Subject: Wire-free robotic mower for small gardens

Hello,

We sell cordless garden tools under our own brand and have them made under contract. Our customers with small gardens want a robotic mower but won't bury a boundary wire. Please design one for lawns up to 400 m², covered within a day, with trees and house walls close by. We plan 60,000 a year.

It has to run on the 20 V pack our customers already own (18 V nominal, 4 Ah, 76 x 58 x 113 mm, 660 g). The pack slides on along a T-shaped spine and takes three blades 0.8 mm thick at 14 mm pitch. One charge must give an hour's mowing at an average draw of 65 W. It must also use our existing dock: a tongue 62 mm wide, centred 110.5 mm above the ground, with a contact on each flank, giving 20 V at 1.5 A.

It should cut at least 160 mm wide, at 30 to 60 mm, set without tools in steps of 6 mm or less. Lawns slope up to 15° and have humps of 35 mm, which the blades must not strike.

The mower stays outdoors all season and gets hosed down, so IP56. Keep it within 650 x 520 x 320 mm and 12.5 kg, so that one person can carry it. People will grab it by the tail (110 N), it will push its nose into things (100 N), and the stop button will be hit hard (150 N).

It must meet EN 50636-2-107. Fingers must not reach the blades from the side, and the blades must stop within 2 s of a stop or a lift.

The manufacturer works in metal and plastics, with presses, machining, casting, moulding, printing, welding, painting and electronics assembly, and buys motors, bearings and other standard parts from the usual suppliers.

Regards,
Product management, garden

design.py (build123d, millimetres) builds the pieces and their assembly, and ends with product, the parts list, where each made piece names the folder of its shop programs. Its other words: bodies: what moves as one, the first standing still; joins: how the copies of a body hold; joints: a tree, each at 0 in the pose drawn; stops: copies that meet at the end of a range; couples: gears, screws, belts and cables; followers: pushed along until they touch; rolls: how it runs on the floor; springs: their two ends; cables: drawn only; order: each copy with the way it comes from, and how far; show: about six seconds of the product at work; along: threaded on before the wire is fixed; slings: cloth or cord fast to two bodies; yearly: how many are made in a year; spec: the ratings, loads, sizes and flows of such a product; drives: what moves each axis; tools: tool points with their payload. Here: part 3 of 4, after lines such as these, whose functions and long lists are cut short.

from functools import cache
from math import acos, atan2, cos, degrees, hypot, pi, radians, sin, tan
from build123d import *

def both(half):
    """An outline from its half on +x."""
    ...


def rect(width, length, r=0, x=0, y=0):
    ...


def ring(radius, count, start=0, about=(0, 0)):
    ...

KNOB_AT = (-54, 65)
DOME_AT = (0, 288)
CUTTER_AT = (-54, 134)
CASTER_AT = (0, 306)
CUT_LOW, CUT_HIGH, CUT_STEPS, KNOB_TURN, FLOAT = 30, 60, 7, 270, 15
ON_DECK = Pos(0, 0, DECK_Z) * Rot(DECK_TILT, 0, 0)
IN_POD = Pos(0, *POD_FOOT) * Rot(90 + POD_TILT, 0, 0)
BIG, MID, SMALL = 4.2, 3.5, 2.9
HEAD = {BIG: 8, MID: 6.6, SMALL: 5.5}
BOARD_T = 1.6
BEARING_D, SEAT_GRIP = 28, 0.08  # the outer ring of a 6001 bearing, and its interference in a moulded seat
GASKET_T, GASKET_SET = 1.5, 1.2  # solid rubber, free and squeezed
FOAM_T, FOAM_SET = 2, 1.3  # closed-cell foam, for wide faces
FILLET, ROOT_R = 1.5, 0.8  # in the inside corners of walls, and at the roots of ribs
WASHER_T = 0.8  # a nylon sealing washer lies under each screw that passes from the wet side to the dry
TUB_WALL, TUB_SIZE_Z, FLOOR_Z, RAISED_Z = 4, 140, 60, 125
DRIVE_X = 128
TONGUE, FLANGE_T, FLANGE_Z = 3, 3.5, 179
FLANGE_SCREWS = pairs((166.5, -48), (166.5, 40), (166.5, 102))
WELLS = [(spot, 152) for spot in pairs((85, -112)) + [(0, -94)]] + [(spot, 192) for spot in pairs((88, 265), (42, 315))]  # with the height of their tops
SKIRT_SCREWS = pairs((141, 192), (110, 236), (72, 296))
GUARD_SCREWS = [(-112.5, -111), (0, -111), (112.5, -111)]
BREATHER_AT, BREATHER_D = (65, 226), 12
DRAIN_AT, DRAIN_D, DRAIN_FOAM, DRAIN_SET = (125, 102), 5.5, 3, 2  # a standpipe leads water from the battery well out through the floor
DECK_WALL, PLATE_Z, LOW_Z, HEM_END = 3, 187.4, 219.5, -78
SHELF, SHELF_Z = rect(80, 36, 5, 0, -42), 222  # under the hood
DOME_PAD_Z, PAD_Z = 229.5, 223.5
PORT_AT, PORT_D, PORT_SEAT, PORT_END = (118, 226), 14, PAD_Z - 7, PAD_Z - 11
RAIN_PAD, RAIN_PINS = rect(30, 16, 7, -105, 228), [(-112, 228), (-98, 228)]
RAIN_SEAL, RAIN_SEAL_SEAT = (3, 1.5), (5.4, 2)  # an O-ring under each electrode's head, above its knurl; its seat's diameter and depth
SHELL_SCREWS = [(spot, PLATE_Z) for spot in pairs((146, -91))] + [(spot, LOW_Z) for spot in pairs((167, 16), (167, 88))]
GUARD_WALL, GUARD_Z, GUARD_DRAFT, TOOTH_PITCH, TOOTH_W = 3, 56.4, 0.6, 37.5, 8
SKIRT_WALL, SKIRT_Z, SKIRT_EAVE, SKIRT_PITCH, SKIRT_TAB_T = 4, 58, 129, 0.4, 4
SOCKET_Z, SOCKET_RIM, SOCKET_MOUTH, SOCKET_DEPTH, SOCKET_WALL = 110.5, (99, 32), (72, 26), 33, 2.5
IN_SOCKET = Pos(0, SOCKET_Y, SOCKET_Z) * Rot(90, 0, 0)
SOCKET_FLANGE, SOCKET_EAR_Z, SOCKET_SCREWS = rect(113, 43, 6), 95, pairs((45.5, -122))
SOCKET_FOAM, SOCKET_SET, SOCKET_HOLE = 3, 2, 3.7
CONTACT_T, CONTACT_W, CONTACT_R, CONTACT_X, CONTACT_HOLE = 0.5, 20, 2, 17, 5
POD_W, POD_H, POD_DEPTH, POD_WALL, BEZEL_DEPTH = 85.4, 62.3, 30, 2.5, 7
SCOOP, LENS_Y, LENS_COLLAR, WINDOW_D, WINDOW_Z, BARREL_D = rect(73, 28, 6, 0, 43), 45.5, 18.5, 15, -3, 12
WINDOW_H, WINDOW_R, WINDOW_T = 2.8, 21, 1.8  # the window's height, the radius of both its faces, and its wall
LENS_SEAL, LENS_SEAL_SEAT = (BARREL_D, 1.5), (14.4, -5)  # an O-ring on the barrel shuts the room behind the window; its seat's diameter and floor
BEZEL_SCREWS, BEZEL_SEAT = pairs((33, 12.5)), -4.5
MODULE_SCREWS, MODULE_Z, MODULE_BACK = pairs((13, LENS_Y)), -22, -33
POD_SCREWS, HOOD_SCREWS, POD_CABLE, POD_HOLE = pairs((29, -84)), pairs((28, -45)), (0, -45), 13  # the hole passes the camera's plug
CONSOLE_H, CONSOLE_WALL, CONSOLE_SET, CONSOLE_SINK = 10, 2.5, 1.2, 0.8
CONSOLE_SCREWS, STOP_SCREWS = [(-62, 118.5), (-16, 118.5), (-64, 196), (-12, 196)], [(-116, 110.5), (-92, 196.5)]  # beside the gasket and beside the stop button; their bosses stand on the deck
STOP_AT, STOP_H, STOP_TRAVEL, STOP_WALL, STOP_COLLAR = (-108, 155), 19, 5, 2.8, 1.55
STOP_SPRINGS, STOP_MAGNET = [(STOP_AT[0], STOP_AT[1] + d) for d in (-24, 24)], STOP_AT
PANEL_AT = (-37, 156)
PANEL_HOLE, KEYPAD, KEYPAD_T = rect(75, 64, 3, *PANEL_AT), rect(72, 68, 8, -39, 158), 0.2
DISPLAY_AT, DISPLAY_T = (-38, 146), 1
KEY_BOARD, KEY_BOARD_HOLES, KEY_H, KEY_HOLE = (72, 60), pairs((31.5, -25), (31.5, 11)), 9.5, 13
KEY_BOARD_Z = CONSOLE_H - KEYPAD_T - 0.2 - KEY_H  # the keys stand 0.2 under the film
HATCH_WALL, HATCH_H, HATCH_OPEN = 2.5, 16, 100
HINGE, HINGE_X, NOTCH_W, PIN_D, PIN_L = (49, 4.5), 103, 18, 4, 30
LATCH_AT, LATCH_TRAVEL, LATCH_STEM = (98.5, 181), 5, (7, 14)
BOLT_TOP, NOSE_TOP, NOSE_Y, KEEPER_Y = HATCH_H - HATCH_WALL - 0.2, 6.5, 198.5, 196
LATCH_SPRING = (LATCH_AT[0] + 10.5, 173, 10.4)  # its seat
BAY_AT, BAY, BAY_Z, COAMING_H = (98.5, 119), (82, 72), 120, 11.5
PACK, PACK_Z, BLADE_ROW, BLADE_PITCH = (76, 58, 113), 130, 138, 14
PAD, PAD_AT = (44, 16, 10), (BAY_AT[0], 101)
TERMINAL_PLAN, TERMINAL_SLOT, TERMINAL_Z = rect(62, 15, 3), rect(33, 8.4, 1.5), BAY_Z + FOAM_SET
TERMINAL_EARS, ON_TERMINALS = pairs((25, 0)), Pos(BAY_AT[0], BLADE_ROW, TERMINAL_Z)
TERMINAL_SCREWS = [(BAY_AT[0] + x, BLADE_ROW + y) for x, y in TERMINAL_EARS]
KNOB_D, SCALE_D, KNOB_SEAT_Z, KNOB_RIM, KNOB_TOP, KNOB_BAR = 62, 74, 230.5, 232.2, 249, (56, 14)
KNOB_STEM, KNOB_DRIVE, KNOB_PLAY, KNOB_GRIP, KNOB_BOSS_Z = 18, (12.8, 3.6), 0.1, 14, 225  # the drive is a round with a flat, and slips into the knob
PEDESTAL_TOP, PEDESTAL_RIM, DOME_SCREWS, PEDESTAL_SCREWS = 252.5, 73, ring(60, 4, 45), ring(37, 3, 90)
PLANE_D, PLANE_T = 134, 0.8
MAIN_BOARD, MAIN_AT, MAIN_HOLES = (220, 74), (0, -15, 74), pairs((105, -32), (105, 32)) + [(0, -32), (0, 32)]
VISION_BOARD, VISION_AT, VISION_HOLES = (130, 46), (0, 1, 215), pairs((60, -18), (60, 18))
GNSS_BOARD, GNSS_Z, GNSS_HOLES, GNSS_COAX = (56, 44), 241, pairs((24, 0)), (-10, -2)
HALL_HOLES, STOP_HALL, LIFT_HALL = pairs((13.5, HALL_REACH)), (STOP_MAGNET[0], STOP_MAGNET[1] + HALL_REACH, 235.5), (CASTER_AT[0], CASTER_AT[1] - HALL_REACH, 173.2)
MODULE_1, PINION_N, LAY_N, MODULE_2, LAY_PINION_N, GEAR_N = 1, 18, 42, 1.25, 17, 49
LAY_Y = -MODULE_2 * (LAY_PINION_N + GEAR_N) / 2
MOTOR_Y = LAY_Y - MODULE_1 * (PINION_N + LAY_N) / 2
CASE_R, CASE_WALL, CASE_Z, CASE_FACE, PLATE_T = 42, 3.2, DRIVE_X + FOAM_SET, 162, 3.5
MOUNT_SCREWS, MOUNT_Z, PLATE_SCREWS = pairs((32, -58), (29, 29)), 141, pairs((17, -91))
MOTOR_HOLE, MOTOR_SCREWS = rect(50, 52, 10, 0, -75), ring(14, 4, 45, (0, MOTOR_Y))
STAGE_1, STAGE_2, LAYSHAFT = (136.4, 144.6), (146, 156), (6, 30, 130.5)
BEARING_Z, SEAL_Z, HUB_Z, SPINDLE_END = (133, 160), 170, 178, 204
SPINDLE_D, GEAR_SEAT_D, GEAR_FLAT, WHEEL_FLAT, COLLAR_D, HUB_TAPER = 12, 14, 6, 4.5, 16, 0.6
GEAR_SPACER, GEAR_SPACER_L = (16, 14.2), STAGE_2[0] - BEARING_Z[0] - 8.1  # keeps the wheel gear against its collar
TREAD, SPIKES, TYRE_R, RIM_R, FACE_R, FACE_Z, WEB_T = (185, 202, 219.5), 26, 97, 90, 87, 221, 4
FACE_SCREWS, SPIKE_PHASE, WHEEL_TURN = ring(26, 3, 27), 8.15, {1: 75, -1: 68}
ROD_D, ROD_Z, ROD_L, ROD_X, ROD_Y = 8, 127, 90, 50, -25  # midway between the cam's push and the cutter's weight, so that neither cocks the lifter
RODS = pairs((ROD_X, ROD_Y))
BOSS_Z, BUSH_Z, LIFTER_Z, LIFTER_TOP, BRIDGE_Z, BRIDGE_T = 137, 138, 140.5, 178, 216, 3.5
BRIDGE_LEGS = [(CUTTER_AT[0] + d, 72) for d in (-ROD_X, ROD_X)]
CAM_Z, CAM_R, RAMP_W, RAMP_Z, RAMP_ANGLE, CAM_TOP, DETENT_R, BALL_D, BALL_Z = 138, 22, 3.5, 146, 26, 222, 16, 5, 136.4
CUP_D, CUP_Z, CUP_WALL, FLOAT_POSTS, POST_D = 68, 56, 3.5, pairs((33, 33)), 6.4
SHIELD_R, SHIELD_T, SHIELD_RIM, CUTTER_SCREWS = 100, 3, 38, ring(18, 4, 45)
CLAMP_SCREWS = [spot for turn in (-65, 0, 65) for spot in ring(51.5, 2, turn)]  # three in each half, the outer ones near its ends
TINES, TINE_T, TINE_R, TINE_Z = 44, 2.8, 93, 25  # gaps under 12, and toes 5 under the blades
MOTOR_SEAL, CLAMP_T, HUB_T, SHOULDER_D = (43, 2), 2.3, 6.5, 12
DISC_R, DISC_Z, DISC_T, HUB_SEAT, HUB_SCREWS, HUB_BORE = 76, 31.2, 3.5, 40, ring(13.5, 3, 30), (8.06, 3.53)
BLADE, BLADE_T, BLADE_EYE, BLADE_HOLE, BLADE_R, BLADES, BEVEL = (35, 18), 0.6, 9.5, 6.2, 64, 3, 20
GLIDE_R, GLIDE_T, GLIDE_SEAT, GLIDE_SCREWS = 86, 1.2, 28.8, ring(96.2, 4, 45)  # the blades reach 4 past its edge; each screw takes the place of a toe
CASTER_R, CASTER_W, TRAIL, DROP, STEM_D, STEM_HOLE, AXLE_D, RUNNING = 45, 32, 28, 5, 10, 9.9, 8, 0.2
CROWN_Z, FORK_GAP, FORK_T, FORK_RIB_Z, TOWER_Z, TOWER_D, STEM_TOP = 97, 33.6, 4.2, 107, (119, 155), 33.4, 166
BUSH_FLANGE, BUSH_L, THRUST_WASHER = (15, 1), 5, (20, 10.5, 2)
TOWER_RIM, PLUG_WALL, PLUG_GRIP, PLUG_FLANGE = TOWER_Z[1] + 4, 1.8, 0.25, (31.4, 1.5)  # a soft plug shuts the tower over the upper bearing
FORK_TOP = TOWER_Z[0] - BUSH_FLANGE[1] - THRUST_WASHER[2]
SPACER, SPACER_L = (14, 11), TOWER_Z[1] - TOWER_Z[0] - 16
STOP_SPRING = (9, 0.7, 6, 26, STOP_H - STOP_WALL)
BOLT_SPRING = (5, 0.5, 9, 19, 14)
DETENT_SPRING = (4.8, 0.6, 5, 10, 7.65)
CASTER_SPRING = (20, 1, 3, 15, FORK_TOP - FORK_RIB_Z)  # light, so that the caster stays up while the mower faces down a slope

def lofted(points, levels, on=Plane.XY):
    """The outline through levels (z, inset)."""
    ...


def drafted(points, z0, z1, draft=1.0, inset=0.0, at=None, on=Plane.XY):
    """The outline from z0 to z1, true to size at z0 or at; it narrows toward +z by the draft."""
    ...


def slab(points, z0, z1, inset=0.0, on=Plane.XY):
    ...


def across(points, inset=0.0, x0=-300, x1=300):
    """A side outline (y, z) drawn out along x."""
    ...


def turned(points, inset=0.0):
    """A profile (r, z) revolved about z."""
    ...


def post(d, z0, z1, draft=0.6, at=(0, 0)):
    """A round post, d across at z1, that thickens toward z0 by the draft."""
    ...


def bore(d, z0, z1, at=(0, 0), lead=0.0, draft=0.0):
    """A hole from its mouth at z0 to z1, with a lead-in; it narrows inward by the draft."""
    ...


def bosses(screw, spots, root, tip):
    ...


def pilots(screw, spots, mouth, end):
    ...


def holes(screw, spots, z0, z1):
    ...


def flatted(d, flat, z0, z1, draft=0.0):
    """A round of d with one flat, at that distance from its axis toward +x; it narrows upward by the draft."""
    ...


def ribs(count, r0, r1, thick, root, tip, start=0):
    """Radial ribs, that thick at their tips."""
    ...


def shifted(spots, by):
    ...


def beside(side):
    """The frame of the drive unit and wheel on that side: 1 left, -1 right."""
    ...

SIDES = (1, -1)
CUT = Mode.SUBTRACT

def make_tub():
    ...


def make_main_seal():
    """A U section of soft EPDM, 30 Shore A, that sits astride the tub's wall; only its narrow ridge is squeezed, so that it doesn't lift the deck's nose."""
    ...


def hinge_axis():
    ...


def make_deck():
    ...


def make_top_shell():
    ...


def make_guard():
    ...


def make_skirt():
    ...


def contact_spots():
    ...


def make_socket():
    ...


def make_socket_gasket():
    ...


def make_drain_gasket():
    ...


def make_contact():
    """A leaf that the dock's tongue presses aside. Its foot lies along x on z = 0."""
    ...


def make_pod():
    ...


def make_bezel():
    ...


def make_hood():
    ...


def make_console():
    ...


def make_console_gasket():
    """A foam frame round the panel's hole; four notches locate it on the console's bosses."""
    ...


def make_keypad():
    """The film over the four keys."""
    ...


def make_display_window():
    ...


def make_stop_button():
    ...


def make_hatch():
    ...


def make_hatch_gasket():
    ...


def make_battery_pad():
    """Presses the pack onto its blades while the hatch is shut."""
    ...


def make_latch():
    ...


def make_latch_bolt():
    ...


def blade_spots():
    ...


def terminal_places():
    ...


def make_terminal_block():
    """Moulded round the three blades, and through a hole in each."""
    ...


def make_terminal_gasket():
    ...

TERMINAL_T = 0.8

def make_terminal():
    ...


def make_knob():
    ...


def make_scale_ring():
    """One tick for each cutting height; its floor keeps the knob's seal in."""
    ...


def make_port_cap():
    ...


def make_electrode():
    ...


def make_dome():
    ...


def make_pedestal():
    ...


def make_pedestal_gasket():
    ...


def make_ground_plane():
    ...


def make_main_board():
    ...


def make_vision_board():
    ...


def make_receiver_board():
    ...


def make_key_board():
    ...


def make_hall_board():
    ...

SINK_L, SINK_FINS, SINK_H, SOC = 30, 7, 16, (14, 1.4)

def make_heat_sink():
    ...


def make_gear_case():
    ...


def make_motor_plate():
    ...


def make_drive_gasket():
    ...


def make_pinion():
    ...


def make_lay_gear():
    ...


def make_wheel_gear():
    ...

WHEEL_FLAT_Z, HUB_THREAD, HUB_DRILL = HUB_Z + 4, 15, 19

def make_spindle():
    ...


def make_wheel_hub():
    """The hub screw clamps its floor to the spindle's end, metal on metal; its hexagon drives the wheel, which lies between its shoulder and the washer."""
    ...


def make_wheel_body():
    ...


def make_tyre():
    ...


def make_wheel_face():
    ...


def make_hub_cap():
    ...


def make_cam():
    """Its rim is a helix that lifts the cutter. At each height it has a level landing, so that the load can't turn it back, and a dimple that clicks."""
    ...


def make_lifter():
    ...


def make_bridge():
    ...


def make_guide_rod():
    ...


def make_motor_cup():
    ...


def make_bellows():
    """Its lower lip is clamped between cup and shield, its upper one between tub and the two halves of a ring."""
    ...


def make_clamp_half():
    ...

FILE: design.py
def make_shield():
    """Its comb lets the grass through and keeps fingers out; the rounded toes ride on the ground and lift the cutter before a blade touches."""
    top, t = CUP_Z - GASKET_SET, SHIELD_T
    profile = [(10.6, CUP_Z), (24.5, CUP_Z), (24.5, top), (SHIELD_R - 8, top, 14), (SHIELD_R - 0.04, SHIELD_RIM + 2.5), (SHIELD_R, SHIELD_RIM), (SHIELD_R - 2.6, SHIELD_RIM), (SHIELD_R - 10, top - t, 11),
               (13, top - t), (12.8, top - t - 3), (10.8, top - t - 3)]
    toe = turned([(TINE_R, TINE_Z, 1), (SHIELD_R - 0.5, TINE_Z, 5.2), (SHIELD_R - 0.3, SHIELD_RIM + 1), (TINE_R - 0.3, top - t - 1.5)])
    tine = ribs(1, TINE_R - 2, SHIELD_R + 1, TINE_T, top, TINE_Z)[0] & toe
    with BuildPart() as shield:
        add(turned(profile))
        with PolarLocations(0, TINES, 180 / TINES):
            add(tine)
        add(ribs(12, 52, SHIELD_R - 20, 2, top - 1, top + 3, 15))
        add([bore(4.4, top - 5, CUP_Z + 1, spot) for spot in CUTTER_SCREWS], mode=CUT)
        # four tines end higher, in bosses for the glide plate
        add([bore(9, TINE_Z - 1, GLIDE_SEAT, spot) for spot in GLIDE_SCREWS], mode=CUT)
        add([boss & toe for boss in bosses(SMALL, GLIDE_SCREWS, top - 1, GLIDE_SEAT)])
        add(pilots(SMALL, GLIDE_SCREWS, GLIDE_SEAT, GLIDE_SEAT + 9), mode=CUT)
    return shield.part


def make_glide_plate():
    """It lies under the disc, level with the toes; its four ears step up, so that the screws' heads don't hang below it."""
    low, high, ear_low = TINE_Z, TINE_Z + GLIDE_T, GLIDE_SEAT - GLIDE_T
    step = [(79, low), (87.5, low, 2.2), (91, ear_low, 1), (101, ear_low), (101, GLIDE_SEAT), (90.6, GLIDE_SEAT, 2.2), (87.1, high, 1), (79, high)]
    ear = slab(step, -5, 5, on=Plane.XZ) & slab([(80, -4), (99.4, -4, 3), (99.4, 4, 3), (80, 4)], low - 1, GLIDE_SEAT + 1)
    with BuildPart() as plate:
        add(turned([(0, low), (GLIDE_R, low, 0.5), (GLIDE_R, high, 0.5), (0, high)]))
        with PolarLocations(0, 4, 45):
            add(ear)
        # six more holes drain it
        add(holes(SMALL, GLIDE_SCREWS, low - 1, GLIDE_SEAT + 1) + [bore(8, low - 1, high + 1, spot) for spot in ring(40, 6)], mode=CUT)
    return plate.part


def hub_blank():
    return turned([(0, HUB_SEAT - 2.5), (6.9, HUB_SEAT - 2.5), (7, HUB_SEAT), (18.5, HUB_SEAT), (18.3, HUB_SEAT + HUB_T, 1), (9.8, HUB_SEAT + HUB_T, 1), (9.5, CUP_Z - 2), (0, CUP_Z - 2)]) - bore(6.6, CUP_Z - 1, HUB_SEAT - 4, draft=1.5)


def make_cutter_hub():
    with BuildPart() as hub:
        add(hub_blank())
        add([flatted(*HUB_BORE, CUP_Z, HUB_SEAT - 4)] + [bore(4, HUB_SEAT - 1, HUB_SEAT + HUB_T + 1, spot) for spot in HUB_SCREWS], mode=CUT)
    return hub.part


def make_disc():
    low, high, pivots = DISC_Z, HUB_SEAT - DISC_T, ring(BLADE_R, BLADES)
    profile = [(7.1, high), (28, high, 10), (46, low, 10), (DISC_R, low), (DISC_R - 0.2, low + 6), (DISC_R - 2.8, low + 6), (DISC_R - 3, low + DISC_T), (46.5, low + DISC_T, 7), (28.5, HUB_SEAT, 13), (7.1, HUB_SEAT)]
    with BuildPart() as disc:
        add(turned(profile))
        add([post(11, low + 1, low + 8.5, 1, spot) for spot in pivots])
        add([bore(5, low - 1, low + 10, spot) for spot in pivots] + [bore(4.4, high - 1, HUB_SEAT + 1, spot) for spot in HUB_SCREWS], mode=CUT)
    return disc.part


BLADE_PLAN = rect(*BLADE, 0.6, BLADE[0] / 2 - BLADE_EYE)


def make_blade():
    """Both long edges are bevelled, so that the disc cuts either way."""
    half, run = BLADE[1] / 2, BLADE_T / tan(radians(BEVEL))
    with BuildPart() as blade:
        add(slab(BLADE_PLAN, 0, BLADE_T))
        add(across([(-half, 0), (half, 0), (half - 2 * run, 2 * BLADE_T), (2 * run - half, 2 * BLADE_T)]), mode=Mode.INTERSECT)
        with Locations((0, 0, BLADE_T)):
            Hole(BLADE_HOLE / 2)
    return blade.part


# ================================================================ caster
def fork_gap():
    return drafted(rect(FORK_GAP, 200), 10, CROWN_Z, 0.5, at=CASTER_R)


def make_fork():
    side = [(-17, CROWN_Z + 30), (22, CROWN_Z + 30), (22, CROWN_Z - 4, 10), (TRAIL + 15, CASTER_R - 11, 11), (TRAIL - 8, CASTER_R - 11, 11), (-17, CROWN_Z - 8, 10)]
    half = FORK_GAP / 2 + FORK_T
    leg = drafted(side, FORK_GAP / 2 - 2, half, 1, at=half, on=Plane.YZ) & slab(rect(200, 200), 0, CROWN_Z)
    with BuildPart() as fork:
        add([leg, leg.mirror(Plane.YZ), drafted(rect(2 * half + 0.4, 39.6, 1, 0, 2.5), CROWN_Z, CROWN_Z + 4.2, 2)])
        add(fork_gap(), mode=CUT)
        add([post(17, CROWN_Z + 1, FORK_TOP)] + ribs(4, 7, 16, 2.6, CROWN_Z + 1, FORK_RIB_Z))
        add([bore(STEM_HOLE, CROWN_Z, FORK_TOP + 1, lead=0.5), Pos(0, TRAIL, CASTER_R) * Rot(0, 90, 0) * bore(AXLE_D + RUNNING, -30, 30)], mode=CUT)
    return fork.part


def make_tower_plug():
    """It keeps the wet out of the chassis, so that the stem drops without the friction of a seal."""
    r, foot, ceiling = BEARING_D / 2 + PLUG_GRIP, TOWER_Z[1] + 0.5, STEM_TOP + 1
    flange, shoulder = PLUG_FLANGE[0] / 2, TOWER_RIM + PLUG_FLANGE[1]
    with BuildPart() as plug:
        add(turned([(0, foot), (r - 0.5, foot), (r, foot + 0.8), (r, TOWER_RIM), (flange, TOWER_RIM), (flange - 0.05, shoulder), (r, shoulder),
                    (r - 0.2, ceiling + PLUG_WALL, PLUG_WALL + ROOT_R), (0, ceiling + PLUG_WALL)]))
        add(turned([(0, foot), (r - PLUG_WALL, foot), (r - PLUG_WALL - 0.2, ceiling, ROOT_R), (0, ceiling)]), mode=CUT)
    return plug.part


def make_caster_wheel():
    half, r = CASTER_W / 2, CASTER_R
    upper = [((AXLE_D + RUNNING) / 2, half + 0.4), (7, half + 0.4), (7.3, 1.4, 0.8), (r - 3.7, 1.4, 0.8), (r - 3.45, half), (r - 1.1, half, 2)]
    with BuildPart() as wheel:
        add(turned(upper + [(r + 0.2, 0, 55)] + [(p[0], -p[1], *p[2:]) for p in reversed(upper)]))
        add(ribs(8, 6, r - 2.5, 1.8, 1, half - 2) + ribs(8, 6, r - 2.5, 1.8, -1, 2 - half, 22.5))
    return wheel.part


STEM_R, STEM_GROOVE = STEM_D / 2 - 0.025, (8, TOWER_Z[1] + BUSH_FLANGE[1] + DROP, 1.05)
STEM = [(0, CROWN_Z - 3), (7, CROWN_Z - 3), (7.5, CROWN_Z - 2.5), (7.5, CROWN_Z), (STEM_R, CROWN_Z), (STEM_R, STEM_TOP - 0.5), (STEM_R - 0.5, STEM_TOP), (3.1, STEM_TOP), (3.1, STEM_TOP - 3), (0, STEM_TOP - 3)]
AXLE_HALF = FORK_GAP / 2 + FORK_T
AXLE_GROOVE = (7, AXLE_HALF + 0.1, 0.95)
AXLE = [(0, -AXLE_HALF - 2.5), (5.5, -AXLE_HALF - 2.5), (6, -AXLE_HALF - 2), (6, -AXLE_HALF), (AXLE_D / 2, -AXLE_HALF), (AXLE_D / 2, AXLE_HALF + 3), (AXLE_D / 2 - 0.5, AXLE_HALF + 3.5), (0, AXLE_HALF + 3.5)]


def grooved_pin(profile, groove):
    """A headed pin with the groove for a DIN 6799 clip."""
    d, z, width = groove
    with BuildPart() as pin:
        add(turned(profile))
        add(turned([(d / 2, z), (d, z), (d, z + width), (d / 2, z + width)]), mode=CUT)
    return pin.part


def make_caster_stem():
    return grooved_pin(STEM, STEM_GROOVE)


def make_caster_axle():
    return grooved_pin(AXLE, AXLE_GROOVE)


def tube(outside, inside, z0, z1):
    with BuildPart() as part:
        with BuildSketch(Plane.XY.offset(z0)):
            Circle(outside / 2)
            if inside:
                Circle(inside / 2, mode=CUT)
        extrude(amount=z1 - z0)
    return part.part


def make_spacer():
    return tube(*SPACER, 0, SPACER_L)


def make_gear_spacer():
    return tube(*GEAR_SPACER, 0, GEAR_SPACER_L)


def coil(spring):
    return tube(spring[0], spring[0] - 2 * spring[1], 0, spring[4])


def make_stop_spring():
    return coil(STOP_SPRING)


def make_latch_spring():
    return coil(BOLT_SPRING)


def make_caster_spring():
    return coil(CASTER_SPRING)


def make_detent_spring():
    return coil(DETENT_SPRING)


# ================================================================ bought parts
@cache
def screw(d, length, head=None, height=None, tip=0.8):
    """A pan head screw with a six-lobe drive; tip is its point's length in diameters."""
    head, height = head or HEAD[d], height or 0.83 * d
    point = d * (0.1 if tip > 0.5 else 0.39)
    with BuildPart() as part:
        add(turned([(0, -length), (point, -length), (d / 2, tip * d - length), (d / 2, 0), (head / 2, 0), (head / 2, 0.55 * height), (0.33 * head, height), (0, height)]))
        with BuildSketch(Plane.XY.offset(height)):
            RegularPolygon(0.42 * d, 6)
        extrude(amount=-0.55 * height, mode=CUT)
    return part.part


def make_blade_screw():
    with BuildPart() as part:
        add(turned([(0, -8.2), (1.6, -8.2), (2, -7.7), (2, -1.2), (3, -1.2), (3, 0), (5, 0), (5, 1), (3, 2.2), (0, 2.2)]))
        with BuildSketch(Plane.XY.offset(2.2)):
            RegularPolygon(1.7, 6)
        extrude(amount=-1.4, mode=CUT)
    return part.part


def make_nut():
    with BuildPart() as nut:
        with BuildSketch():
            RegularPolygon(2.75, 6, major_radius=False)
            Circle(1.5, mode=CUT)
        extrude(amount=2.4)
        add(turned([(1.5, 2.4), (2.6, 2.4), (2.2, 4), (1.5, 4)]))
    return nut.part


def clip(groove, outside, thick):
    with BuildPart() as part:
        with BuildSketch():
            Circle(outside / 2)
            Circle(groove / 2, mode=CUT)
            Polygon((0, -0.41 * groove), (outside, -0.7 * groove), (outside, 0.7 * groove), (0, 0.41 * groove), align=None, mode=CUT)
        extrude(amount=thick)
    return part.part


def o_ring(inside, cord):
    with BuildPart() as part:
        Torus((inside + cord) / 2, cord / 2)
    return part.part


def ball_row(play=0.0):
    """The balls of a 6001 bearing, drawn as one ring"""
    return Pos(0, 0, 4) * Torus(10.2, 2.4 + play)


def make_bush():
    """It sits in a 6001 bearing's inner ring, with its flange under z = 0."""
    (flange, thick), r = BUSH_FLANGE, STEM_D / 2 + 0.04
    with BuildPart() as bush:
        add(turned([(r, -thick), (flange / 2, -thick), (flange / 2, 0), (SPINDLE_D / 2, 0), (SPINDLE_D / 2, BUSH_L), (r, BUSH_L)]))
    return bush.part


def make_ball():
    with BuildPart() as ball:
        Sphere(BALL_D / 2)
    return ball.part


def make_gearmotor():
    """A 36 planetary gearmotor: pilot 22, four M3 on 28, and a brake 15 long at its tail."""
    with BuildPart() as motor:
        add(turned([(4.1, CASE_Z + 2), (11, CASE_Z + 2), (11, CASE_Z), (18, CASE_Z), (18, CASE_Z - 37), (17.4, CASE_Z - 37), (17.4, CASE_Z - 40), (18, CASE_Z - 40),
                    (18, CASE_Z - 92), (17.4, CASE_Z - 92), (17.4, CASE_Z - 93), (18, CASE_Z - 93),
                    (18, CASE_Z - 107, 2), (0, CASE_Z - 107), (0, CASE_Z - 14), (4.1, CASE_Z - 14)]))
        add([bore(3, CASE_Z, CASE_Z - 7, (x, y - MOTOR_Y)) for x, y in MOTOR_SCREWS], mode=CUT)
    return motor.part


def motor_shaft(z0, flat_from, z1, flat):
    with BuildPart() as shaft:
        add([bore(8, z0, flat_from), flatted(8, flat, flat_from, z1)])
    return shaft.part


def make_cutter_motor():
    """A 52 brushless motor: pilot 25, four M4 on 36, two 608 bearings inside."""
    face = CUP_Z + CUP_WALL
    with BuildPart() as motor:
        add(turned([(4.1, face - 2), (12.5, face - 2), (12.5, face), (26, face), (26, face + 58), (24, face + 58), (24, face + 66, 2), (0, face + 66), (0, face + 56), (4.1, face + 56),
                    (4.1, face + 47), (12.9, face + 47), (12.9, face + 13), (4.1, face + 13)]))
        add([bore(4, face, face + 10, spot) for spot in CUTTER_SCREWS], mode=CUT)
    return motor.part


def make_cutter_rotor():
    """Its 8 shaft has a shoulder, against which the centre screw clamps the hub."""
    face = CUP_Z + CUP_WALL
    with BuildPart() as rotor:
        add([motor_shaft(face + 55.9, CUP_Z - 2, HUB_SEAT - 2, 3.5), bore(SHOULDER_D, CUP_Z - 2, face - 2.3), bore(25, face + 14, face + 46)])
        add(bore(4, HUB_SEAT - 2, HUB_SEAT + 9), mode=CUT)
    return rotor.part


def make_battery():
    """A 20 V slide pack on end: its spine runs in the well's rails, so that it goes in one way only, and the blades enter its three sprung contacts."""
    x, back = BAY_AT[0], BAY_AT[1] + BAY[1] / 2
    with BuildPart() as pack:
        add(lofted(rect(PACK[0], PACK[1], 8, x, back - 9.8 - PACK[1] / 2), [(PACK_Z, 2), (PACK_Z + 2, 0), (PACK_Z + PACK[2] - 3, 0), (PACK_Z + PACK[2], 3)]))
        add(slab(shifted(both([(16.2, -12), (16.2, -5.3), (19.8, -5.3), (19.8, -0.8)]), (x, back)), PACK_Z, PACK_Z + 80))
        # the tower that carries the spine ends short of the cells' box, and leaves a step for the thumb
        add(across([(back, PACK_Z + 82), (back - 22, PACK_Z + 92), (back - 22, PACK_Z + PACK[2] + 1), (back, PACK_Z + PACK[2] + 1)]), mode=CUT)
        add([slab(rect(TERMINAL_T, 9.6, 0, *spot), PACK_Z - 1, PACK_Z + 17) for spot in blade_spots()], mode=CUT)
    return pack.part


def make_camera():
    """A sealed camera with a flange and an M12 x 0.5 lens."""
    with BuildPart() as camera:
        add([slab(rect(34, 24, 2, 0, LENS_Y), MODULE_Z - BOARD_T, MODULE_Z), bore(16, MODULE_Z, MODULE_Z + 8, (0, LENS_Y)), bore(BARREL_D, MODULE_Z, WINDOW_Z - 0.5, (0, LENS_Y))])
        add(slab(rect(19, 22, 3, 0, LENS_Y), MODULE_BACK, MODULE_Z))
        add(holes(SMALL, MODULE_SCREWS, MODULE_Z - 3, MODULE_Z + 1), mode=CUT)
    return camera.part


def make_window():
    """A dome whose back follows its front, so that it leaves the camera's focus as it is. It is glued by its flat rim."""
    with BuildPart() as window:
        with BuildSketch(Plane.XZ):
            Rectangle(WINDOW_D / 2, WINDOW_D, align=Align.MIN)
            with Locations((0, WINDOW_H - WINDOW_R)):
                Circle(WINDOW_R, mode=Mode.INTERSECT)
            with Locations((0, WINDOW_H - WINDOW_T - WINDOW_R)):
                Circle(WINDOW_R, mode=CUT)
        revolve(axis=Axis.Z)
    return window.part


def make_breather():
    r = BREATHER_D / 2 - 0.1
    with BuildPart() as breather:
        add(turned([(0, -4), (8.5, -4), (8.5, 0), (r, 0), (r, TUB_WALL), (r + 0.5, TUB_WALL + 0.1), (r - 0.5, 7), (4.4, 7), (4.4, 0), (3.5, 0), (3.5, -2), (0, -2)]))
    return breather.part


def make_service_socket():
    """Its collar lies on the port's step, its barb catches under the boss; the slot takes a USB-C plug."""
    r, top = PORT_D / 2 - 1.4, PORT_SEAT + 2
    with BuildPart() as socket:
        add(turned([(0, PORT_END - 8), (r - 0.6, PORT_END - 8), (r - 0.6, PORT_END - 3), (r + 0.5, PORT_END - 0.1), (r, PORT_END), (r, PORT_SEAT), (r + 1.2, PORT_SEAT), (r + 1.2, top), (0, top)]))
        add(slab(rect(8.34, 2.56, 1.2), top - 6.2, top + 1), mode=CUT)
    return socket.part


def make_grommet():
    hole, wall = POD_HOLE / 2, DECK_WALL
    with BuildPart() as grommet:
        add(turned([(1.5, -wall - 1.5), (hole, -wall - 1.5), (hole + 0.8, -wall), (hole, -wall), (hole, 0), (hole + 2, 0), (hole + 1.5, 1.5), (1.5, 1.5)]))
    return grommet.part


def block(width, length, height, r=0):
    with BuildPart() as part:
        add(slab(rect(width, length, r), 0, height))
    return part.part


# ================================================================ assembly
def down(spots, z, frame=Location()):
    """Places of screws that are driven toward -z of the frame."""
    return [frame * Pos(x, y, z) for x, y in spots]


def up(spots, z, frame=Location()):
    return [frame * Pos(x, y, z) * Rot(180, 0, 0) for x, y in spots]


def on_washers(seats):
    return [seat * Pos(0, 0, WASHER_T) for seat in seats]


ON_CUTTER, ON_KNOB, ON_CASTER, ON_DOME = Pos(*CUTTER_AT), Pos(*KNOB_AT), Pos(*CASTER_AT), Pos(*DOME_AT)
ON_AXLE = ON_CASTER * Pos(0, TRAIL, CASTER_R) * Rot(0, 90, 0)
DETENT_AT = (KNOB_AT[0], KNOB_AT[1] - DETENT_R)
UNITS = [beside(side) for side in SIDES]
WHEELS = [beside(side) * Rot(0, 0, WHEEL_TURN[side]) for side in SIDES]
LAYS = [beside(side) * Pos(0, LAY_Y) * Rot(0, 0, -WHEEL_TURN[side] * GEAR_N / LAY_PINION_N) for side in SIDES]
ROTORS = [beside(side) * Pos(0, MOTOR_Y) * Rot(0, 0, 180 / PINION_N + WHEEL_TURN[side] * GEAR_N / LAY_PINION_N * LAY_N / PINION_N) for side in SIDES]
PIVOTS = [ON_CUTTER * Rot(0, 0, 360 * k / BLADES) * Pos(BLADE_R, 0) for k in range(BLADES)]
HALLS = [place * Pos(0, 0, -BOARD_T) for place in (Pos(LIFT_HALL) * Rot(180, 0, 0), Pos(STOP_HALL))]
WELL_SEATS, SHELL_SEATS = [up([spot], top - FLANGE_T)[0] for spot, top in WELLS], [up([spot], z - DECK_WALL)[0] for spot, z in SHELL_SCREWS]
DRIVE_SEATS = [place for unit in UNITS for place in down(MOUNT_SCREWS, MOUNT_Z + 3.5, unit)]
HOOD_SEATS, DOME_SEATS = up(HOOD_SCREWS, SHELF_Z - DECK_WALL), up(DOME_SCREWS, PEDESTAL_TOP - 3, ON_DOME)

if __name__ == "__main__":
    big, mid, small = screw(BIG, 16), screw(MID, 13), screw(SMALL, 9.5)
    m3, m4, m4_long = screw(3, 8, 5.6, 2.4, 0.12), screw(4, 10, 8, 3.1, 0.12), screw(4, 16, 8, 3.1, 0.12)
    case, plate, gasket, gearmotor, spindle = make_gear_case(), make_motor_plate(), make_drive_gasket(), make_gearmotor(), make_spindle()
    pinion, lay_gear, wheel_gear, gearmotor_shaft = make_pinion(), make_lay_gear(), make_wheel_gear(), motor_shaft(CASE_Z - 13.9, STAGE_1[0] - 0.4, STAGE_1[1] + 0.4, 3)
    wheel_body, tyre, wheel_face, hub_cap = make_wheel_body(), make_tyre(), make_wheel_face(), make_hub_cap()
    clamp, washer = make_clamp_half(), tube(9, 4.3, 0, WASHER_T)
    blade, contact, terminal, electrode, rod, hall, spring = make_blade(), make_contact(), make_terminal(), make_electrode(), make_guide_rod(), make_hall_board(), make_stop_spring()
    assembly = Compound(children=[
        Location() * make_tub(),  # Tub-1
        Location() * make_main_seal(),  # Main seal-1
        Location() * make_deck(),  # Deck-1
        Location() * make_top_shell(),  # Top shell-1
        Location() * make_guard(),  # Front guard-1
        Location() * make_skirt(),  # Tail skirt-1
        *[place * washer for place in WELL_SEATS],  # Well washer
        *[place * big for place in up(FLANGE_SCREWS, FLANGE_Z - FLANGE_T) + on_washers(WELL_SEATS)],  # Deck screw
        *[place * washer for place in SHELL_SEATS[:2]],  # Shell washer
        *[place * mid for place in on_washers(SHELL_SEATS[:2]) + SHELL_SEATS[2:]],  # Shell screw
        *[place * mid for place in up(GUARD_SCREWS, GUARD_Z)],  # Guard screw
        *[place * big for place in up(SKIRT_SCREWS, RAISED_Z - SKIRT_TAB_T)],  # Skirt screw
        Pos(*BREATHER_AT, RAISED_Z) * make_breather(),  # Breather-1
        Pos(*DRAIN_AT, BAY_Z - DECK_WALL - DRAIN_FOAM) * make_drain_gasket(),  # Drain gasket-1
        IN_SOCKET * make_socket(),  # Charging socket-1
        IN_SOCKET * Rot(1, 0, 0) * Pos(0, 0, -SOCKET_SET) * make_socket_gasket(),  # Socket gasket-1
        *[IN_SOCKET * Rot(0, 0, turn) * Pos(CONTACT_X, 0, -SOCKET_DEPTH) * contact for turn in (0, 180)],  # Charging contact
        *[place * m3 for place in down(contact_spots(), CONTACT_T - SOCKET_DEPTH, IN_SOCKET)],  # Contact screw
        *[place * tube(7, 3.2, 0, 0.5) for place in up(contact_spots(), -SOCKET_DEPTH - SOCKET_WALL, IN_SOCKET)],  # Contact washer
        *[place * make_nut() for place in up(contact_spots(), -SOCKET_DEPTH - SOCKET_WALL - 0.5, IN_SOCKET)],  # Contact nut
        *[place * mid for place in down(SOCKET_SCREWS, SOCKET_EAR_Z + 3)],  # Socket screw
        Pos(MAIN_AT) * make_main_board(),  # Main board-1
        *[place * small for place in down(MAIN_HOLES, BOARD_T, Pos(MAIN_AT))],  # Main board screw

        *[unit * case for unit in UNITS],  # Gear case
        *[unit * plate for unit in UNITS],  # Motor plate
        *[unit * Pos(0, 0, DRIVE_X) * gasket for unit in UNITS],  # Drive gasket
        *[unit * Pos(0, MOTOR_Y) * gearmotor for unit in UNITS],  # Gearmotor
        *[rotor * gearmotor_shaft for rotor in ROTORS],  # Gearmotor shaft
        *[rotor * pinion for rotor in ROTORS],  # Pinion
        *[lay * lay_gear for lay in LAYS],  # Lay gear
        *[unit * Pos(0, LAY_Y, LAYSHAFT[2]) * tube(LAYSHAFT[0], 0, 0, LAYSHAFT[1]) for unit in UNITS],  # Layshaft
        *[wheel * wheel_gear for wheel in WHEELS],  # Wheel gear
        *[wheel * Pos(0, 0, STAGE_2[0] - GEAR_SPACER_L) * make_gear_spacer() for wheel in WHEELS],  # Gear spacer
        *[wheel * spindle for wheel in WHEELS],  # Spindle
        *[unit * Pos(0, 0, z) * tube(BEARING_D, 17.7, 0, 8) for unit in UNITS for z in BEARING_Z],  # Spindle bearing
        *[unit * Pos(0, 0, z) * tube(17.1, SPINDLE_D, 0, 8) for unit in UNITS for z in BEARING_Z],  # Spindle bearing ring
        *[unit * Pos(0, 0, SEAL_Z) * tube(22, SPINDLE_D, 0, 5) for unit in UNITS],  # Lip seal
        *[place * m3 for unit in UNITS for place in down(MOTOR_SCREWS, CASE_Z + PLATE_T, unit)],  # Gearmotor screw
        *[place * small for unit in UNITS for place in up(PLATE_SCREWS, CASE_Z, unit)],  # Plate screw
        *[place * washer for place in DRIVE_SEATS],  # Drive washer
        *[place * big for place in on_washers(DRIVE_SEATS)],  # Drive screw
        *[wheel * make_wheel_hub() for wheel in WHEELS],  # Wheel hub
        *[wheel * wheel_body for wheel in WHEELS],  # Wheel body
        *[wheel * tyre for wheel in WHEELS],  # Tyre
        *[wheel * wheel_face for wheel in WHEELS],  # Wheel face
        *[wheel * hub_cap for wheel in WHEELS],  # Hub cap
        *[place * mid for wheel in WHEELS for place in up(FACE_SCREWS, SPINDLE_END, wheel)],  # Face screw
        *[wheel * Pos(0, 0, SPINDLE_END + WEB_T) * tube(18, 6.4, 0, 1.6) for wheel in WHEELS],  # Hub washer
        *[wheel * Pos(0, 0, SPINDLE_END + WEB_T + 1.6) * tube(12, 6.4, 0, 0.5) for wheel in WHEELS],  # Hub spring washer
        *[wheel * Pos(0, 0, SPINDLE_END + WEB_T + 2.1) * screw(6, 16, 10, 6, 0.1) for wheel in WHEELS],  # Hub screw

        *[place * rod for place in down(RODS, ROD_Z, ON_CUTTER)],  # Guide rod
        Pos(*DETENT_AT, ROD_Z) * make_detent_spring(),  # Detent spring-1
        Pos(*DETENT_AT, BALL_Z) * make_ball(),  # Detent ball-1
        ON_KNOB * make_cam(),  # Height cam-1
        ON_CUTTER * make_lifter(),  # Lifter-1
        Location() * make_bridge(),  # Bridge-1
        *[place * mid for place in down(BRIDGE_LEGS, BOSS_Z + BRIDGE_T)],  # Bridge screw
        ON_CUTTER * make_motor_cup(),  # Motor cup-1
        *[place * tube(9, 3.2, 0, 0.8) for place in down(FLOAT_POSTS, LIFTER_TOP + 3 + FLOAT, ON_CUTTER)],  # Float washer
        *[place * small for place in down(FLOAT_POSTS, LIFTER_TOP + 3.8 + FLOAT, ON_CUTTER)],  # Float screw

        ON_CUTTER * Pos(0, 0, CUP_Z + CUP_WALL - 0.775) * o_ring(*MOTOR_SEAL),  # Motor seal-1
        ON_CUTTER * make_cutter_motor(),  # Cutter motor-1
        ON_CUTTER * make_cutter_rotor(),  # Cutter rotor-1
        ON_CUTTER * make_bellows(),  # Bellows-1
        *[ON_CUTTER * Rot(0, 0, turn) * clamp for turn in (0, 180)],  # Clamp half
        *[place * small for place in up(CLAMP_SCREWS, RAISED_Z - GASKET_SET - CLAMP_T, ON_CUTTER)],  # Clamp screw
        ON_CUTTER * make_shield(),  # Blade shield-1
        *[place * m4_long for place in up(CUTTER_SCREWS, CUP_Z - GASKET_SET - SHIELD_T, ON_CUTTER)],  # Cutter motor screw
        ON_CUTTER * make_cutter_hub(),  # Cutter hub-1
        ON_CUTTER * Pos(0, 0, HUB_SEAT - 3.5) * tube(12, 4.3, 0, 1),  # Shaft washer-1
        ON_CUTTER * make_disc(),  # Cutter disc-1
        *[place * m4 for place in up([(0, 0)], HUB_SEAT - 3.5, ON_CUTTER) + up(HUB_SCREWS, HUB_SEAT - DISC_T, ON_CUTTER)],  # Disc screw
        *[pivot * Pos(0, 0, DISC_Z) * Rot(180, 0, 0) * tube(5, 4, -6, 0) for pivot in PIVOTS],  # Blade insert
        *[pivot * Pos(0, 0, CUT_LOW) * blade for pivot in PIVOTS],  # Blade
        *[pivot * Pos(0, 0, CUT_LOW) * Rot(180, 0, 0) * make_blade_screw() for pivot in PIVOTS],  # Blade screw
        ON_CUTTER * make_glide_plate(),  # Glide plate-1
        *[place * small for place in up(GLIDE_SCREWS, GLIDE_SEAT - GLIDE_T, ON_CUTTER)],  # Glide screw

        *[ON_CASTER * Pos(0, 0, z) * (tube(BEARING_D, 17.7, 0, 8) + ball_row()) for z in (TOWER_Z[0], TOWER_Z[1] - 8)],  # Caster bearing
        *[ON_CASTER * Pos(0, 0, z) * (tube(17.1, SPINDLE_D, 0, 8) - ball_row(0.05)) for z in (TOWER_Z[0], TOWER_Z[1] - 8)],  # Caster bearing ring
        ON_CASTER * Pos(0, 0, TOWER_Z[0] + 8) * make_spacer(),  # Bearing spacer-1
        *[place * make_bush() for place in down([CASTER_AT], TOWER_Z[0]) + up([CASTER_AT], TOWER_Z[1])],  # Caster bush
        ON_CASTER * make_tower_plug(),  # Tower plug-1
        ON_CASTER * Pos(0, 0, FORK_TOP) * tube(*THRUST_WASHER[:2], 0, THRUST_WASHER[2]),  # Thrust washer-1
        ON_CASTER * Pos(0, 0, FORK_RIB_Z) * make_caster_spring(),  # Caster spring-1
        ON_CASTER * make_fork(),  # Caster fork-1
        ON_CASTER * make_caster_stem(),  # Caster stem-1
        ON_CASTER * Pos(0, 0, STEM_GROOVE[1]) * clip(8, 16, 1),  # Stem clip-1
        ON_AXLE * make_caster_wheel(),  # Caster wheel-1
        ON_AXLE * make_caster_axle(),  # Caster axle-1
        ON_AXLE * Pos(0, 0, AXLE_GROOVE[1]) * clip(7, 14, 0.9),  # Axle clip-1
        ON_CASTER * Pos(0, 0, STEM_TOP - 3) * tube(6, 0, 0, 3),  # Lift magnet-1
        ON_DECK * Pos(*STOP_MAGNET, STOP_TRAVEL + 0.4) * tube(8, 0, 0, 3),  # Stop magnet-1
        *[place * hall for place in HALLS],  # Hall board
        *[place * small for board in HALLS for place in up(HALL_HOLES, 0, board)],  # Hall board screw

        IN_POD * make_pod(),  # Camera housing-1
        IN_POD * make_bezel(),  # Camera bezel-1
        IN_POD * Pos(0, LENS_Y, WINDOW_Z) * make_window(),  # Camera window-1
        IN_POD * Pos(0, LENS_Y, LENS_SEAL_SEAT[1] - LENS_SEAL[1] / 2) * o_ring(*LENS_SEAL),  # Lens seal-1
        IN_POD * make_camera(),  # Camera-1
        Location() * make_hood(),  # Camera hood-1
        Pos(*POD_CABLE, SHELF_Z) * make_grommet(),  # Grommet-1
        *[place * small for place in down(BEZEL_SCREWS, BEZEL_SEAT, IN_POD)],  # Bezel screw
        *[place * small for place in up(MODULE_SCREWS, MODULE_Z - BOARD_T, IN_POD)],  # Camera screw
        *[place * small for place in down(POD_SCREWS, PLATE_Z + POD_WALL)],  # Housing screw
        *[place * washer for place in HOOD_SEATS],  # Hood washer
        *[place * mid for place in on_washers(HOOD_SEATS)],  # Hood screw
        Pos(VISION_AT) * Rot(180, 0, 0) * make_vision_board(),  # Vision board-1
        Pos(VISION_AT) * Rot(180, 0, 0) * Pos(0, 0, BOARD_T) * block(SOC[0], SOC[0], SOC[1]),  # Vision processor-1
        Pos(VISION_AT) * Rot(180, 0, 0) * Pos(0, 0, BOARD_T + SOC[1]) * make_heat_sink(),  # Heat sink-1
        *[place * small for place in up(VISION_HOLES, -BOARD_T, Pos(VISION_AT))],  # Vision board screw

        ON_DOME * make_pedestal(),  # Dome pedestal-1
        ON_DOME * Pos(0, 0, DOME_PAD_Z + FOAM_SET - FOAM_T) * make_pedestal_gasket(),  # Pedestal gasket-1
        ON_DOME * make_dome(),  # Dome-1
        ON_DOME * Pos(0, 0, PEDESTAL_TOP + 1.8) * o_ring(141, 3.5),  # Dome seal-1
        ON_DOME * Pos(0, 0, PEDESTAL_TOP) * make_ground_plane(),  # Ground plane-1
        ON_DOME * Pos(0, 0, PEDESTAL_TOP + PLANE_T) * block(50, 50, 12, 5),  # Antenna-1
        ON_DOME * Pos(0, 0, GNSS_Z) * make_receiver_board(),  # Receiver board-1
        *[place * small for place in down(GNSS_HOLES, GNSS_Z + BOARD_T, ON_DOME)],  # Receiver screw
        *[place * washer for place in DOME_SEATS],  # Dome washer
        *[place * mid for place in on_washers(DOME_SEATS)],  # Dome screw
        *[place * mid for place in up(PEDESTAL_SCREWS, DOME_PAD_Z - DECK_WALL, ON_DOME)],  # Pedestal screw

        ON_DECK * make_console(),  # Console-1
        ON_DECK * make_console_gasket(),  # Console gasket-1
        ON_DECK * Pos(0, 0, CONSOLE_H - KEYPAD_T) * make_keypad(),  # Keypad-1
        ON_DECK * Pos(0, 0, CONSOLE_H - KEYPAD_T - DISPLAY_T) * make_display_window(),  # Display window-1
        ON_DECK * Pos(*PANEL_AT, KEY_BOARD_Z - BOARD_T) * make_key_board(),  # Key board-1
        *[place * small for place in up(KEY_BOARD_HOLES, KEY_BOARD_Z - BOARD_T, ON_DECK * Pos(*PANEL_AT))],  # Key board screw
        *[place * tube(7, 3.2, 0, 0.5) for place in up(CONSOLE_SCREWS + STOP_SCREWS, CONSOLE_SINK - DECK_WALL, ON_DECK)],  # Console washer
        *[place * small for place in up(CONSOLE_SCREWS + STOP_SCREWS, CONSOLE_SINK - DECK_WALL - 0.5, ON_DECK)],  # Console screw
        ON_DECK * make_stop_button(),  # Stop button-1
        *[place * spring for place in down(STOP_SPRINGS, 0, ON_DECK)],  # Stop spring
        ON_KNOB * make_knob(),  # Height knob-1
        ON_KNOB * Pos(0, 0, KNOB_SEAT_Z) * make_scale_ring(),  # Scale ring-1
        ON_KNOB * Pos(0, 0, KNOB_SEAT_Z - 1.3) * o_ring(KNOB_STEM, 2),  # Knob seal-1
        ON_KNOB * Pos(0, 0, KNOB_BOSS_Z - 0.6) * tube(28, KNOB_STEM - 0.1, 0, 0.4),  # Knob retainer-1
        Location() * make_port_cap(),  # Port cap-1
        Pos(*PORT_AT) * make_service_socket(),  # Service socket-1
        *[place * electrode for place in down(RAIN_PINS, PAD_Z)],  # Rain electrode
        *[place * o_ring(*RAIN_SEAL) for place in down(RAIN_PINS, PAD_Z - RAIN_SEAL_SEAT[1] / 2)],  # Rain seal

        ON_DECK * make_hatch(),  # Battery hatch-1
        ON_DECK * Pos(0, 0, HATCH_H - HATCH_WALL - 3) * make_hatch_gasket(),  # Hatch gasket-1
        ON_DECK * Pos(*PAD_AT, HATCH_H - HATCH_WALL - PAD[2]) * make_battery_pad(),  # Battery pad-1
        Pos(hinge_axis()) * Rot(0, 90, 0) * Pos(0, 0, -PIN_L / 2) * tube(PIN_D, 0, 0, PIN_L),  # Hinge pin-1
        ON_DECK * make_latch(),  # Latch-1
        ON_DECK * make_latch_bolt(),  # Latch bolt-1
        ON_DECK * Pos(LATCH_SPRING) * Rot(-90, 0, 0) * make_latch_spring(),  # Latch spring-1
        up([LATCH_AT], BOLT_TOP - 4.8, ON_DECK)[0] * small,  # Latch screw-1
        ON_TERMINALS * Pos(0, 0, -FOAM_T) * make_terminal_gasket(),  # Terminal gasket-1
        ON_TERMINALS * make_terminal_block(),  # Terminal block-1
        *[ON_TERMINALS * place * terminal for place in terminal_places()],  # Battery terminal
        *[place * small for place in down(TERMINAL_SCREWS, TERMINAL_Z + 3)],  # Terminal screw
        Location() * make_battery(),  # Battery-1
    ])


# ================================================================ product
def made(name, material, finish):
    return {name: {"folder": name.lower().replace(" ", "_"), "material": material, "finish": finish}}


def standard(size, *names, **more):
    return {name: {"bought": size, **more} for name in names}


def tapped(d, pitch, spots, z0, z1):
    return [{"male": False, "d": d, "pitch": pitch, "from": [x, y, z0], "to": [x, y, z1]} for x, y in spots]


def copies(name, first, last):
    return [f"{name}-{k}" for k in range(first, last + 1)]


def at(frame, *spot):
    return [round(v, 3) for v in (frame * Pos(*spot)).position]


def way(frame, *direction):
    return [round(v, 5) for v in (frame * Pos(*direction)).position - frame.position]


def put(names, source=None, travel=0):
    step = {"put": [names] if isinstance(names, str) else names}
    return {**step, "from": source, "travel": travel} if source else step


DARK, BLACK, ORANGE, GREY = "#3a3c3e plastic", "#222324 plastic", "#f06a14 plastic", "#55585b plastic"
GEARMOTOR = "geared brushless motor 36 mm, 18 V 14 W with Hall sensors, 19.2:1, 234 rpm, 0.46 N m, with spring-applied brake on the rotor, 0.04 N m, held open at 1 W"
CUTTER_MOTOR = "brushless motor 52 mm, 18 V 60 W with Hall sensors and thermistor, 2800 rpm, 0.2 N m, sealed 608 bearings, shouldered shaft"
BEARING, WET_BEARING = "sealed ball bearing 6001-2RS, 12 x 28 x 8", "sealed stainless ball bearing S6001-2RS, 12 x 28 x 8"
RACE, WET_RACE, STAINLESS = {"material": "bearing steel 100Cr6", "finish": "steel"}, {"material": "stainless steel 420", "finish": "stainless steel"}, {"finish": "stainless steel"}
ABOVE, BELOW = [0, 0, 1], [0, 0, -1]
DECK_UP, DECK_DOWN, POD_FRONT, POD_REAR = way(ON_DECK, 0, 0, 1), way(ON_DECK, 0, 0, -1), way(IN_POD, 0, 0, 1), way(IN_POD, 0, 0, -1)

PIECES = {
    **made("Tub", "PP-GF30", DARK), **made("Deck", "ASA", DARK), **made("Top shell", "ASA", DARK), **made("Main seal", "rubber EPDM", "black rubber"),
    **made("Front guard", "PP-GF30", DARK), **made("Tail skirt", "PP impact copolymer", DARK),
    **made("Charging socket", "PA6-GF30", BLACK), **made("Socket gasket", "foam", "black foam"), **made("Drain gasket", "foam", "black foam"),
    "Charging contact": {"folder": "charging_contact", "material": "phosphor bronze", "finish": "nickel"},
    **made("Gear case", "PA6-GF30", DARK), **made("Motor plate", "PA6-GF30", BLACK), **made("Drive gasket", "foam", "black foam"),
    **made("Pinion", "sintered steel", "steel"), **made("Lay gear", "sintered steel", "steel"), **made("Wheel gear", "sintered steel", "steel"),
    "Spindle": {"folder": "spindle", "material": "stainless steel 303", "finish": "stainless steel", "threads": tapped(6, 1, [(0, 0)], SPINDLE_END, SPINDLE_END - HUB_THREAD)},
    **made("Wheel hub", "aluminium A380", "aluminium"), **made("Wheel body", "PP-GF30", BLACK), **made("Tyre", "TPE", "#2e2f30 rubber"), **made("Wheel face", "ASA", ORANGE), **made("Hub cap", "PP", ORANGE),
    **made("Guide rod", "stainless steel 304", "stainless steel"), **made("Detent spring", "stainless steel 304", "stainless steel"),
    **made("Height cam", "acetal (POM)", "white plastic"), **made("Lifter", "PA6-GF30", GREY), **made("Bridge", "PA6-GF30", BLACK),
    **made("Motor cup", "PP-GF30", BLACK), **made("Bellows", "rubber EPDM", "black rubber"), **made("Clamp half", "PP-GF30", BLACK), **made("Blade shield", "PP-GF30", BLACK), **made("Glide plate", "stainless steel 304", "stainless steel"),
    "Cutter hub": {"folder": "cutter_hub", "material": "aluminium A380", "finish": "aluminium", "threads": tapped(4, 0.7, HUB_SCREWS, HUB_SEAT, HUB_SEAT + HUB_T)},
    **made("Cutter disc", "PA6-GF30", BLACK), **made("Blade", "stainless steel 420", "stainless steel"),
    **made("Caster fork", "PA6-GF30", BLACK), **made("Caster wheel", "PA6", BLACK), **made("Caster spring", "stainless steel 304", "stainless steel"), **made("Tower plug", "TPE", "#2e2f30 rubber"),
    **made("Gear spacer", "aluminium 6061-T6", "aluminium"), **made("Bearing spacer", "aluminium 6061-T6", "aluminium"), **made("Caster stem", "stainless steel 304", "stainless steel"), **made("Caster axle", "stainless steel 304", "stainless steel"),
    **made("Camera housing", "ASA", DARK), **made("Camera bezel", "ASA", DARK), **made("Camera hood", "ASA", DARK),
    **made("Dome pedestal", "ASA", BLACK), **made("Pedestal gasket", "foam", "black foam"), **made("Dome", "ASA", "#eef0f0 plastic"), **made("Ground plane", "galvanised steel DX51D", "zinc steel"),
    **made("Console", "ASA", DARK), **made("Console gasket", "foam", "black foam"), **made("Keypad", "PET", BLACK), **made("Display window", "PC", "#3c3f42 plastic"),
    **made("Stop button", "ASA", "#e01b1b plastic"), **made("Stop spring", "stainless steel 304", "stainless steel"),
    **made("Height knob", "ASA", "#ff8a14 plastic"), **made("Scale ring", "ASA", "#b9bcbf plastic"), **made("Port cap", "TPE", "#2e2f30 rubber"),
    **made("Rain electrode", "stainless steel 304", "stainless steel"),
    **made("Battery hatch", "ASA", DARK), **made("Hatch gasket", "foam", "black foam"), **made("Battery pad", "foam", "black foam"), **made("Latch", "ASA", "#ff8a14 plastic"), **made("Latch bolt", "acetal (POM)", BLACK),
    **made("Latch spring", "stainless steel 304", "stainless steel"), **made("Terminal block", "PA6-GF30 V0", BLACK), **made("Terminal gasket", "foam", "black foam"), **made("Battery terminal", "brass C260", "tin"),
    **made("Main board", "FR4", "green plastic"), **made("Vision board", "FR4", "green plastic"), **made("Receiver board", "FR4", "green plastic"),
    **made("Key board", "FR4", "green plastic"), **made("Hall board", "FR4", "green plastic"), **made("Heat sink", "aluminium 6063-T6", "aluminium"),

    **standard("TAPPING 4.2x16", "Deck screw", "Skirt screw", "Drive screw", finish="stainless steel"),
    **standard("TAPPING 3.5x13", "Shell screw", "Guard screw", "Socket screw", "Face screw", "Bridge screw", "Hood screw", "Dome screw", "Pedestal screw", finish="stainless steel"),
    **standard("TAPPING 2.9x9.5", "Main board screw", "Plate screw", "Float screw", "Clamp screw", "Hall board screw", "Camera screw", "Housing screw", "Vision board screw",
               "Receiver screw", "Key board screw", "Console screw", "Latch screw", "Terminal screw", "Glide screw", finish="stainless steel"),
    **standard("TAPPING 2.9x9.5", "Bezel screw", finish="blackened steel"),
    # the screws of hubs, motors and disc are bought with a locking patch, and the sealing washers captive on their screws
    **standard("ISO7045 M3x8", "Contact screw", "Gearmotor screw", **STAINLESS), **standard("ISO10511 M3", "Contact nut", **STAINLESS), **standard("ISO4762 M6x16", "Hub screw", **STAINLESS),
    **standard("ISO7045 M4x16", "Cutter motor screw", **STAINLESS), **standard("ISO7045 M4x10", "Disc screw", **STAINLESS), **standard("INSERT M4x6", "Blade insert"),
    **standard("ISO2338 6x30", "Layshaft"), **standard("DIN6799 8", "Stem clip", **STAINLESS), **standard("DIN6799 7", "Axle clip", **STAINLESS),
    **standard(BEARING, "Spindle bearing", **RACE, grams=15), **standard(BEARING, "Spindle bearing ring", **RACE, grams=7),
    **standard(WET_BEARING, "Caster bearing", **WET_RACE, grams=15), **standard(WET_BEARING, "Caster bearing ring", **WET_RACE, grams=7),
    **standard("flanged polymer bush 10 x 12 x 6, flange 15 x 1", "Caster bush", material="acetal (POM)", finish=GREY), **standard("ISO7089 M10", "Thrust washer", **STAINLESS),
    **standard("BALL 5", "Detent ball"), **standard("MAGNET 6x3", "Lift magnet"), **standard("MAGNET 8x3", "Stop magnet"),
    **standard("ORING 141x3.5", "Dome seal"), **standard("ORING 18x2", "Knob seal"), **standard("ORING 43x2", "Motor seal"), **standard("ORING 12x1.5", "Lens seal"), **standard("ORING 3x1.5", "Rain seal"),
    **standard("NYLON M4", "Well washer", "Shell washer", "Drive washer", "Hood washer", "Dome washer"), **standard("NYLON M3", "Contact washer", "Console washer"), **standard("DIN137 M6", "Hub spring washer", **STAINLESS),
    **standard("push-on retaining washer for an 18 mm shaft", "Knob retainer", material="stainless spring steel 301", finish="stainless steel"),
    **standard("wide washer ISO 7093 M6", "Hub washer", material="stainless steel 304", finish="stainless steel"),
    **standard("wide washer ISO 7093 M4", "Shaft washer", material="stainless steel 304", finish="stainless steel"),
    **standard("wide washer ISO 7093 M3", "Float washer", material="stainless steel 304", finish="stainless steel"),
    **standard("grooved pin ISO 8743 4 x 30, grooved over its middle half", "Hinge pin", material="stainless steel 304", finish="stainless steel"),
    **standard("split cable grommet 13 x 3 for a 3 mm lead", "Grommet", material="rubber EPDM", finish="black rubber", grams=1),
    **standard("radial shaft seal 12 x 22 x 5", "Lip seal", material="rubber NBR", finish="black rubber", grams=4),
    **standard("mower blade shoulder screw M4 x 7, shoulder 6 x 1.2, with locking patch", "Blade screw", material="stainless steel 304", finish="stainless steel",
               threads=[{"male": True, "d": 4, "pitch": 0.7, "from": [0, 0, -1.2], "to": [0, 0, -8.2]}]),
    **standard(GEARMOTOR, "Gearmotor", material="steel", finish="zinc steel", grams=540, threads=tapped(3, 0.5, ring(14, 4, 45), CASE_Z, CASE_Z - 7)),
    **standard(GEARMOTOR, "Gearmotor shaft", material="steel", finish="steel", grams=11),
    **standard(CUTTER_MOTOR, "Cutter motor", material="aluminium", finish="blackened steel", grams=330, threads=tapped(4, 0.7, CUTTER_SCREWS, CUP_Z + CUP_WALL, CUP_Z + CUP_WALL + 10)),
    **standard(CUTTER_MOTOR, "Cutter rotor", material="steel", finish="steel", grams=130, threads=tapped(4, 0.7, [(0, 0)], HUB_SEAT - 2, HUB_SEAT + 9)),
    **standard("lithium-ion tool battery pack 20 V max, 18 V 4 Ah, with protection board and thermistor", "Battery", material="PC-ABS", finish=BLACK, grams=660),
    **standard("sealed camera IP67 with lead, 2 MP HDR, M12 x 0.5 wide-angle lens, 5 V 0.5 W", "Camera", material="aluminium", finish="#2a1230 paint", grams=20),
    **standard("coated glass dome cover 15 x 2.8, even wall of 1.8", "Camera window", material="glass", finish="#3a1545 paint", grams=1),
    **standard("vision processor with neural unit and 256 MB of DDR3L in its package, BGA 14 x 14, 1.8 W", "Vision processor", material="bakelite", finish="black plastic", grams=1),
    **standard("active GNSS patch antenna L1/L5 50 x 50 x 12, adhesive back", "Antenna", material="ceramic", finish="#d8cdb8 plastic", grams=75),
    **standard("snap-in membrane vent 12 mm", "Breather", material="PP", finish=BLACK, grams=1),
    **standard("round snap-in USB-C panel socket with lead", "Service socket", material="PA6", finish=BLACK, grams=3),
}
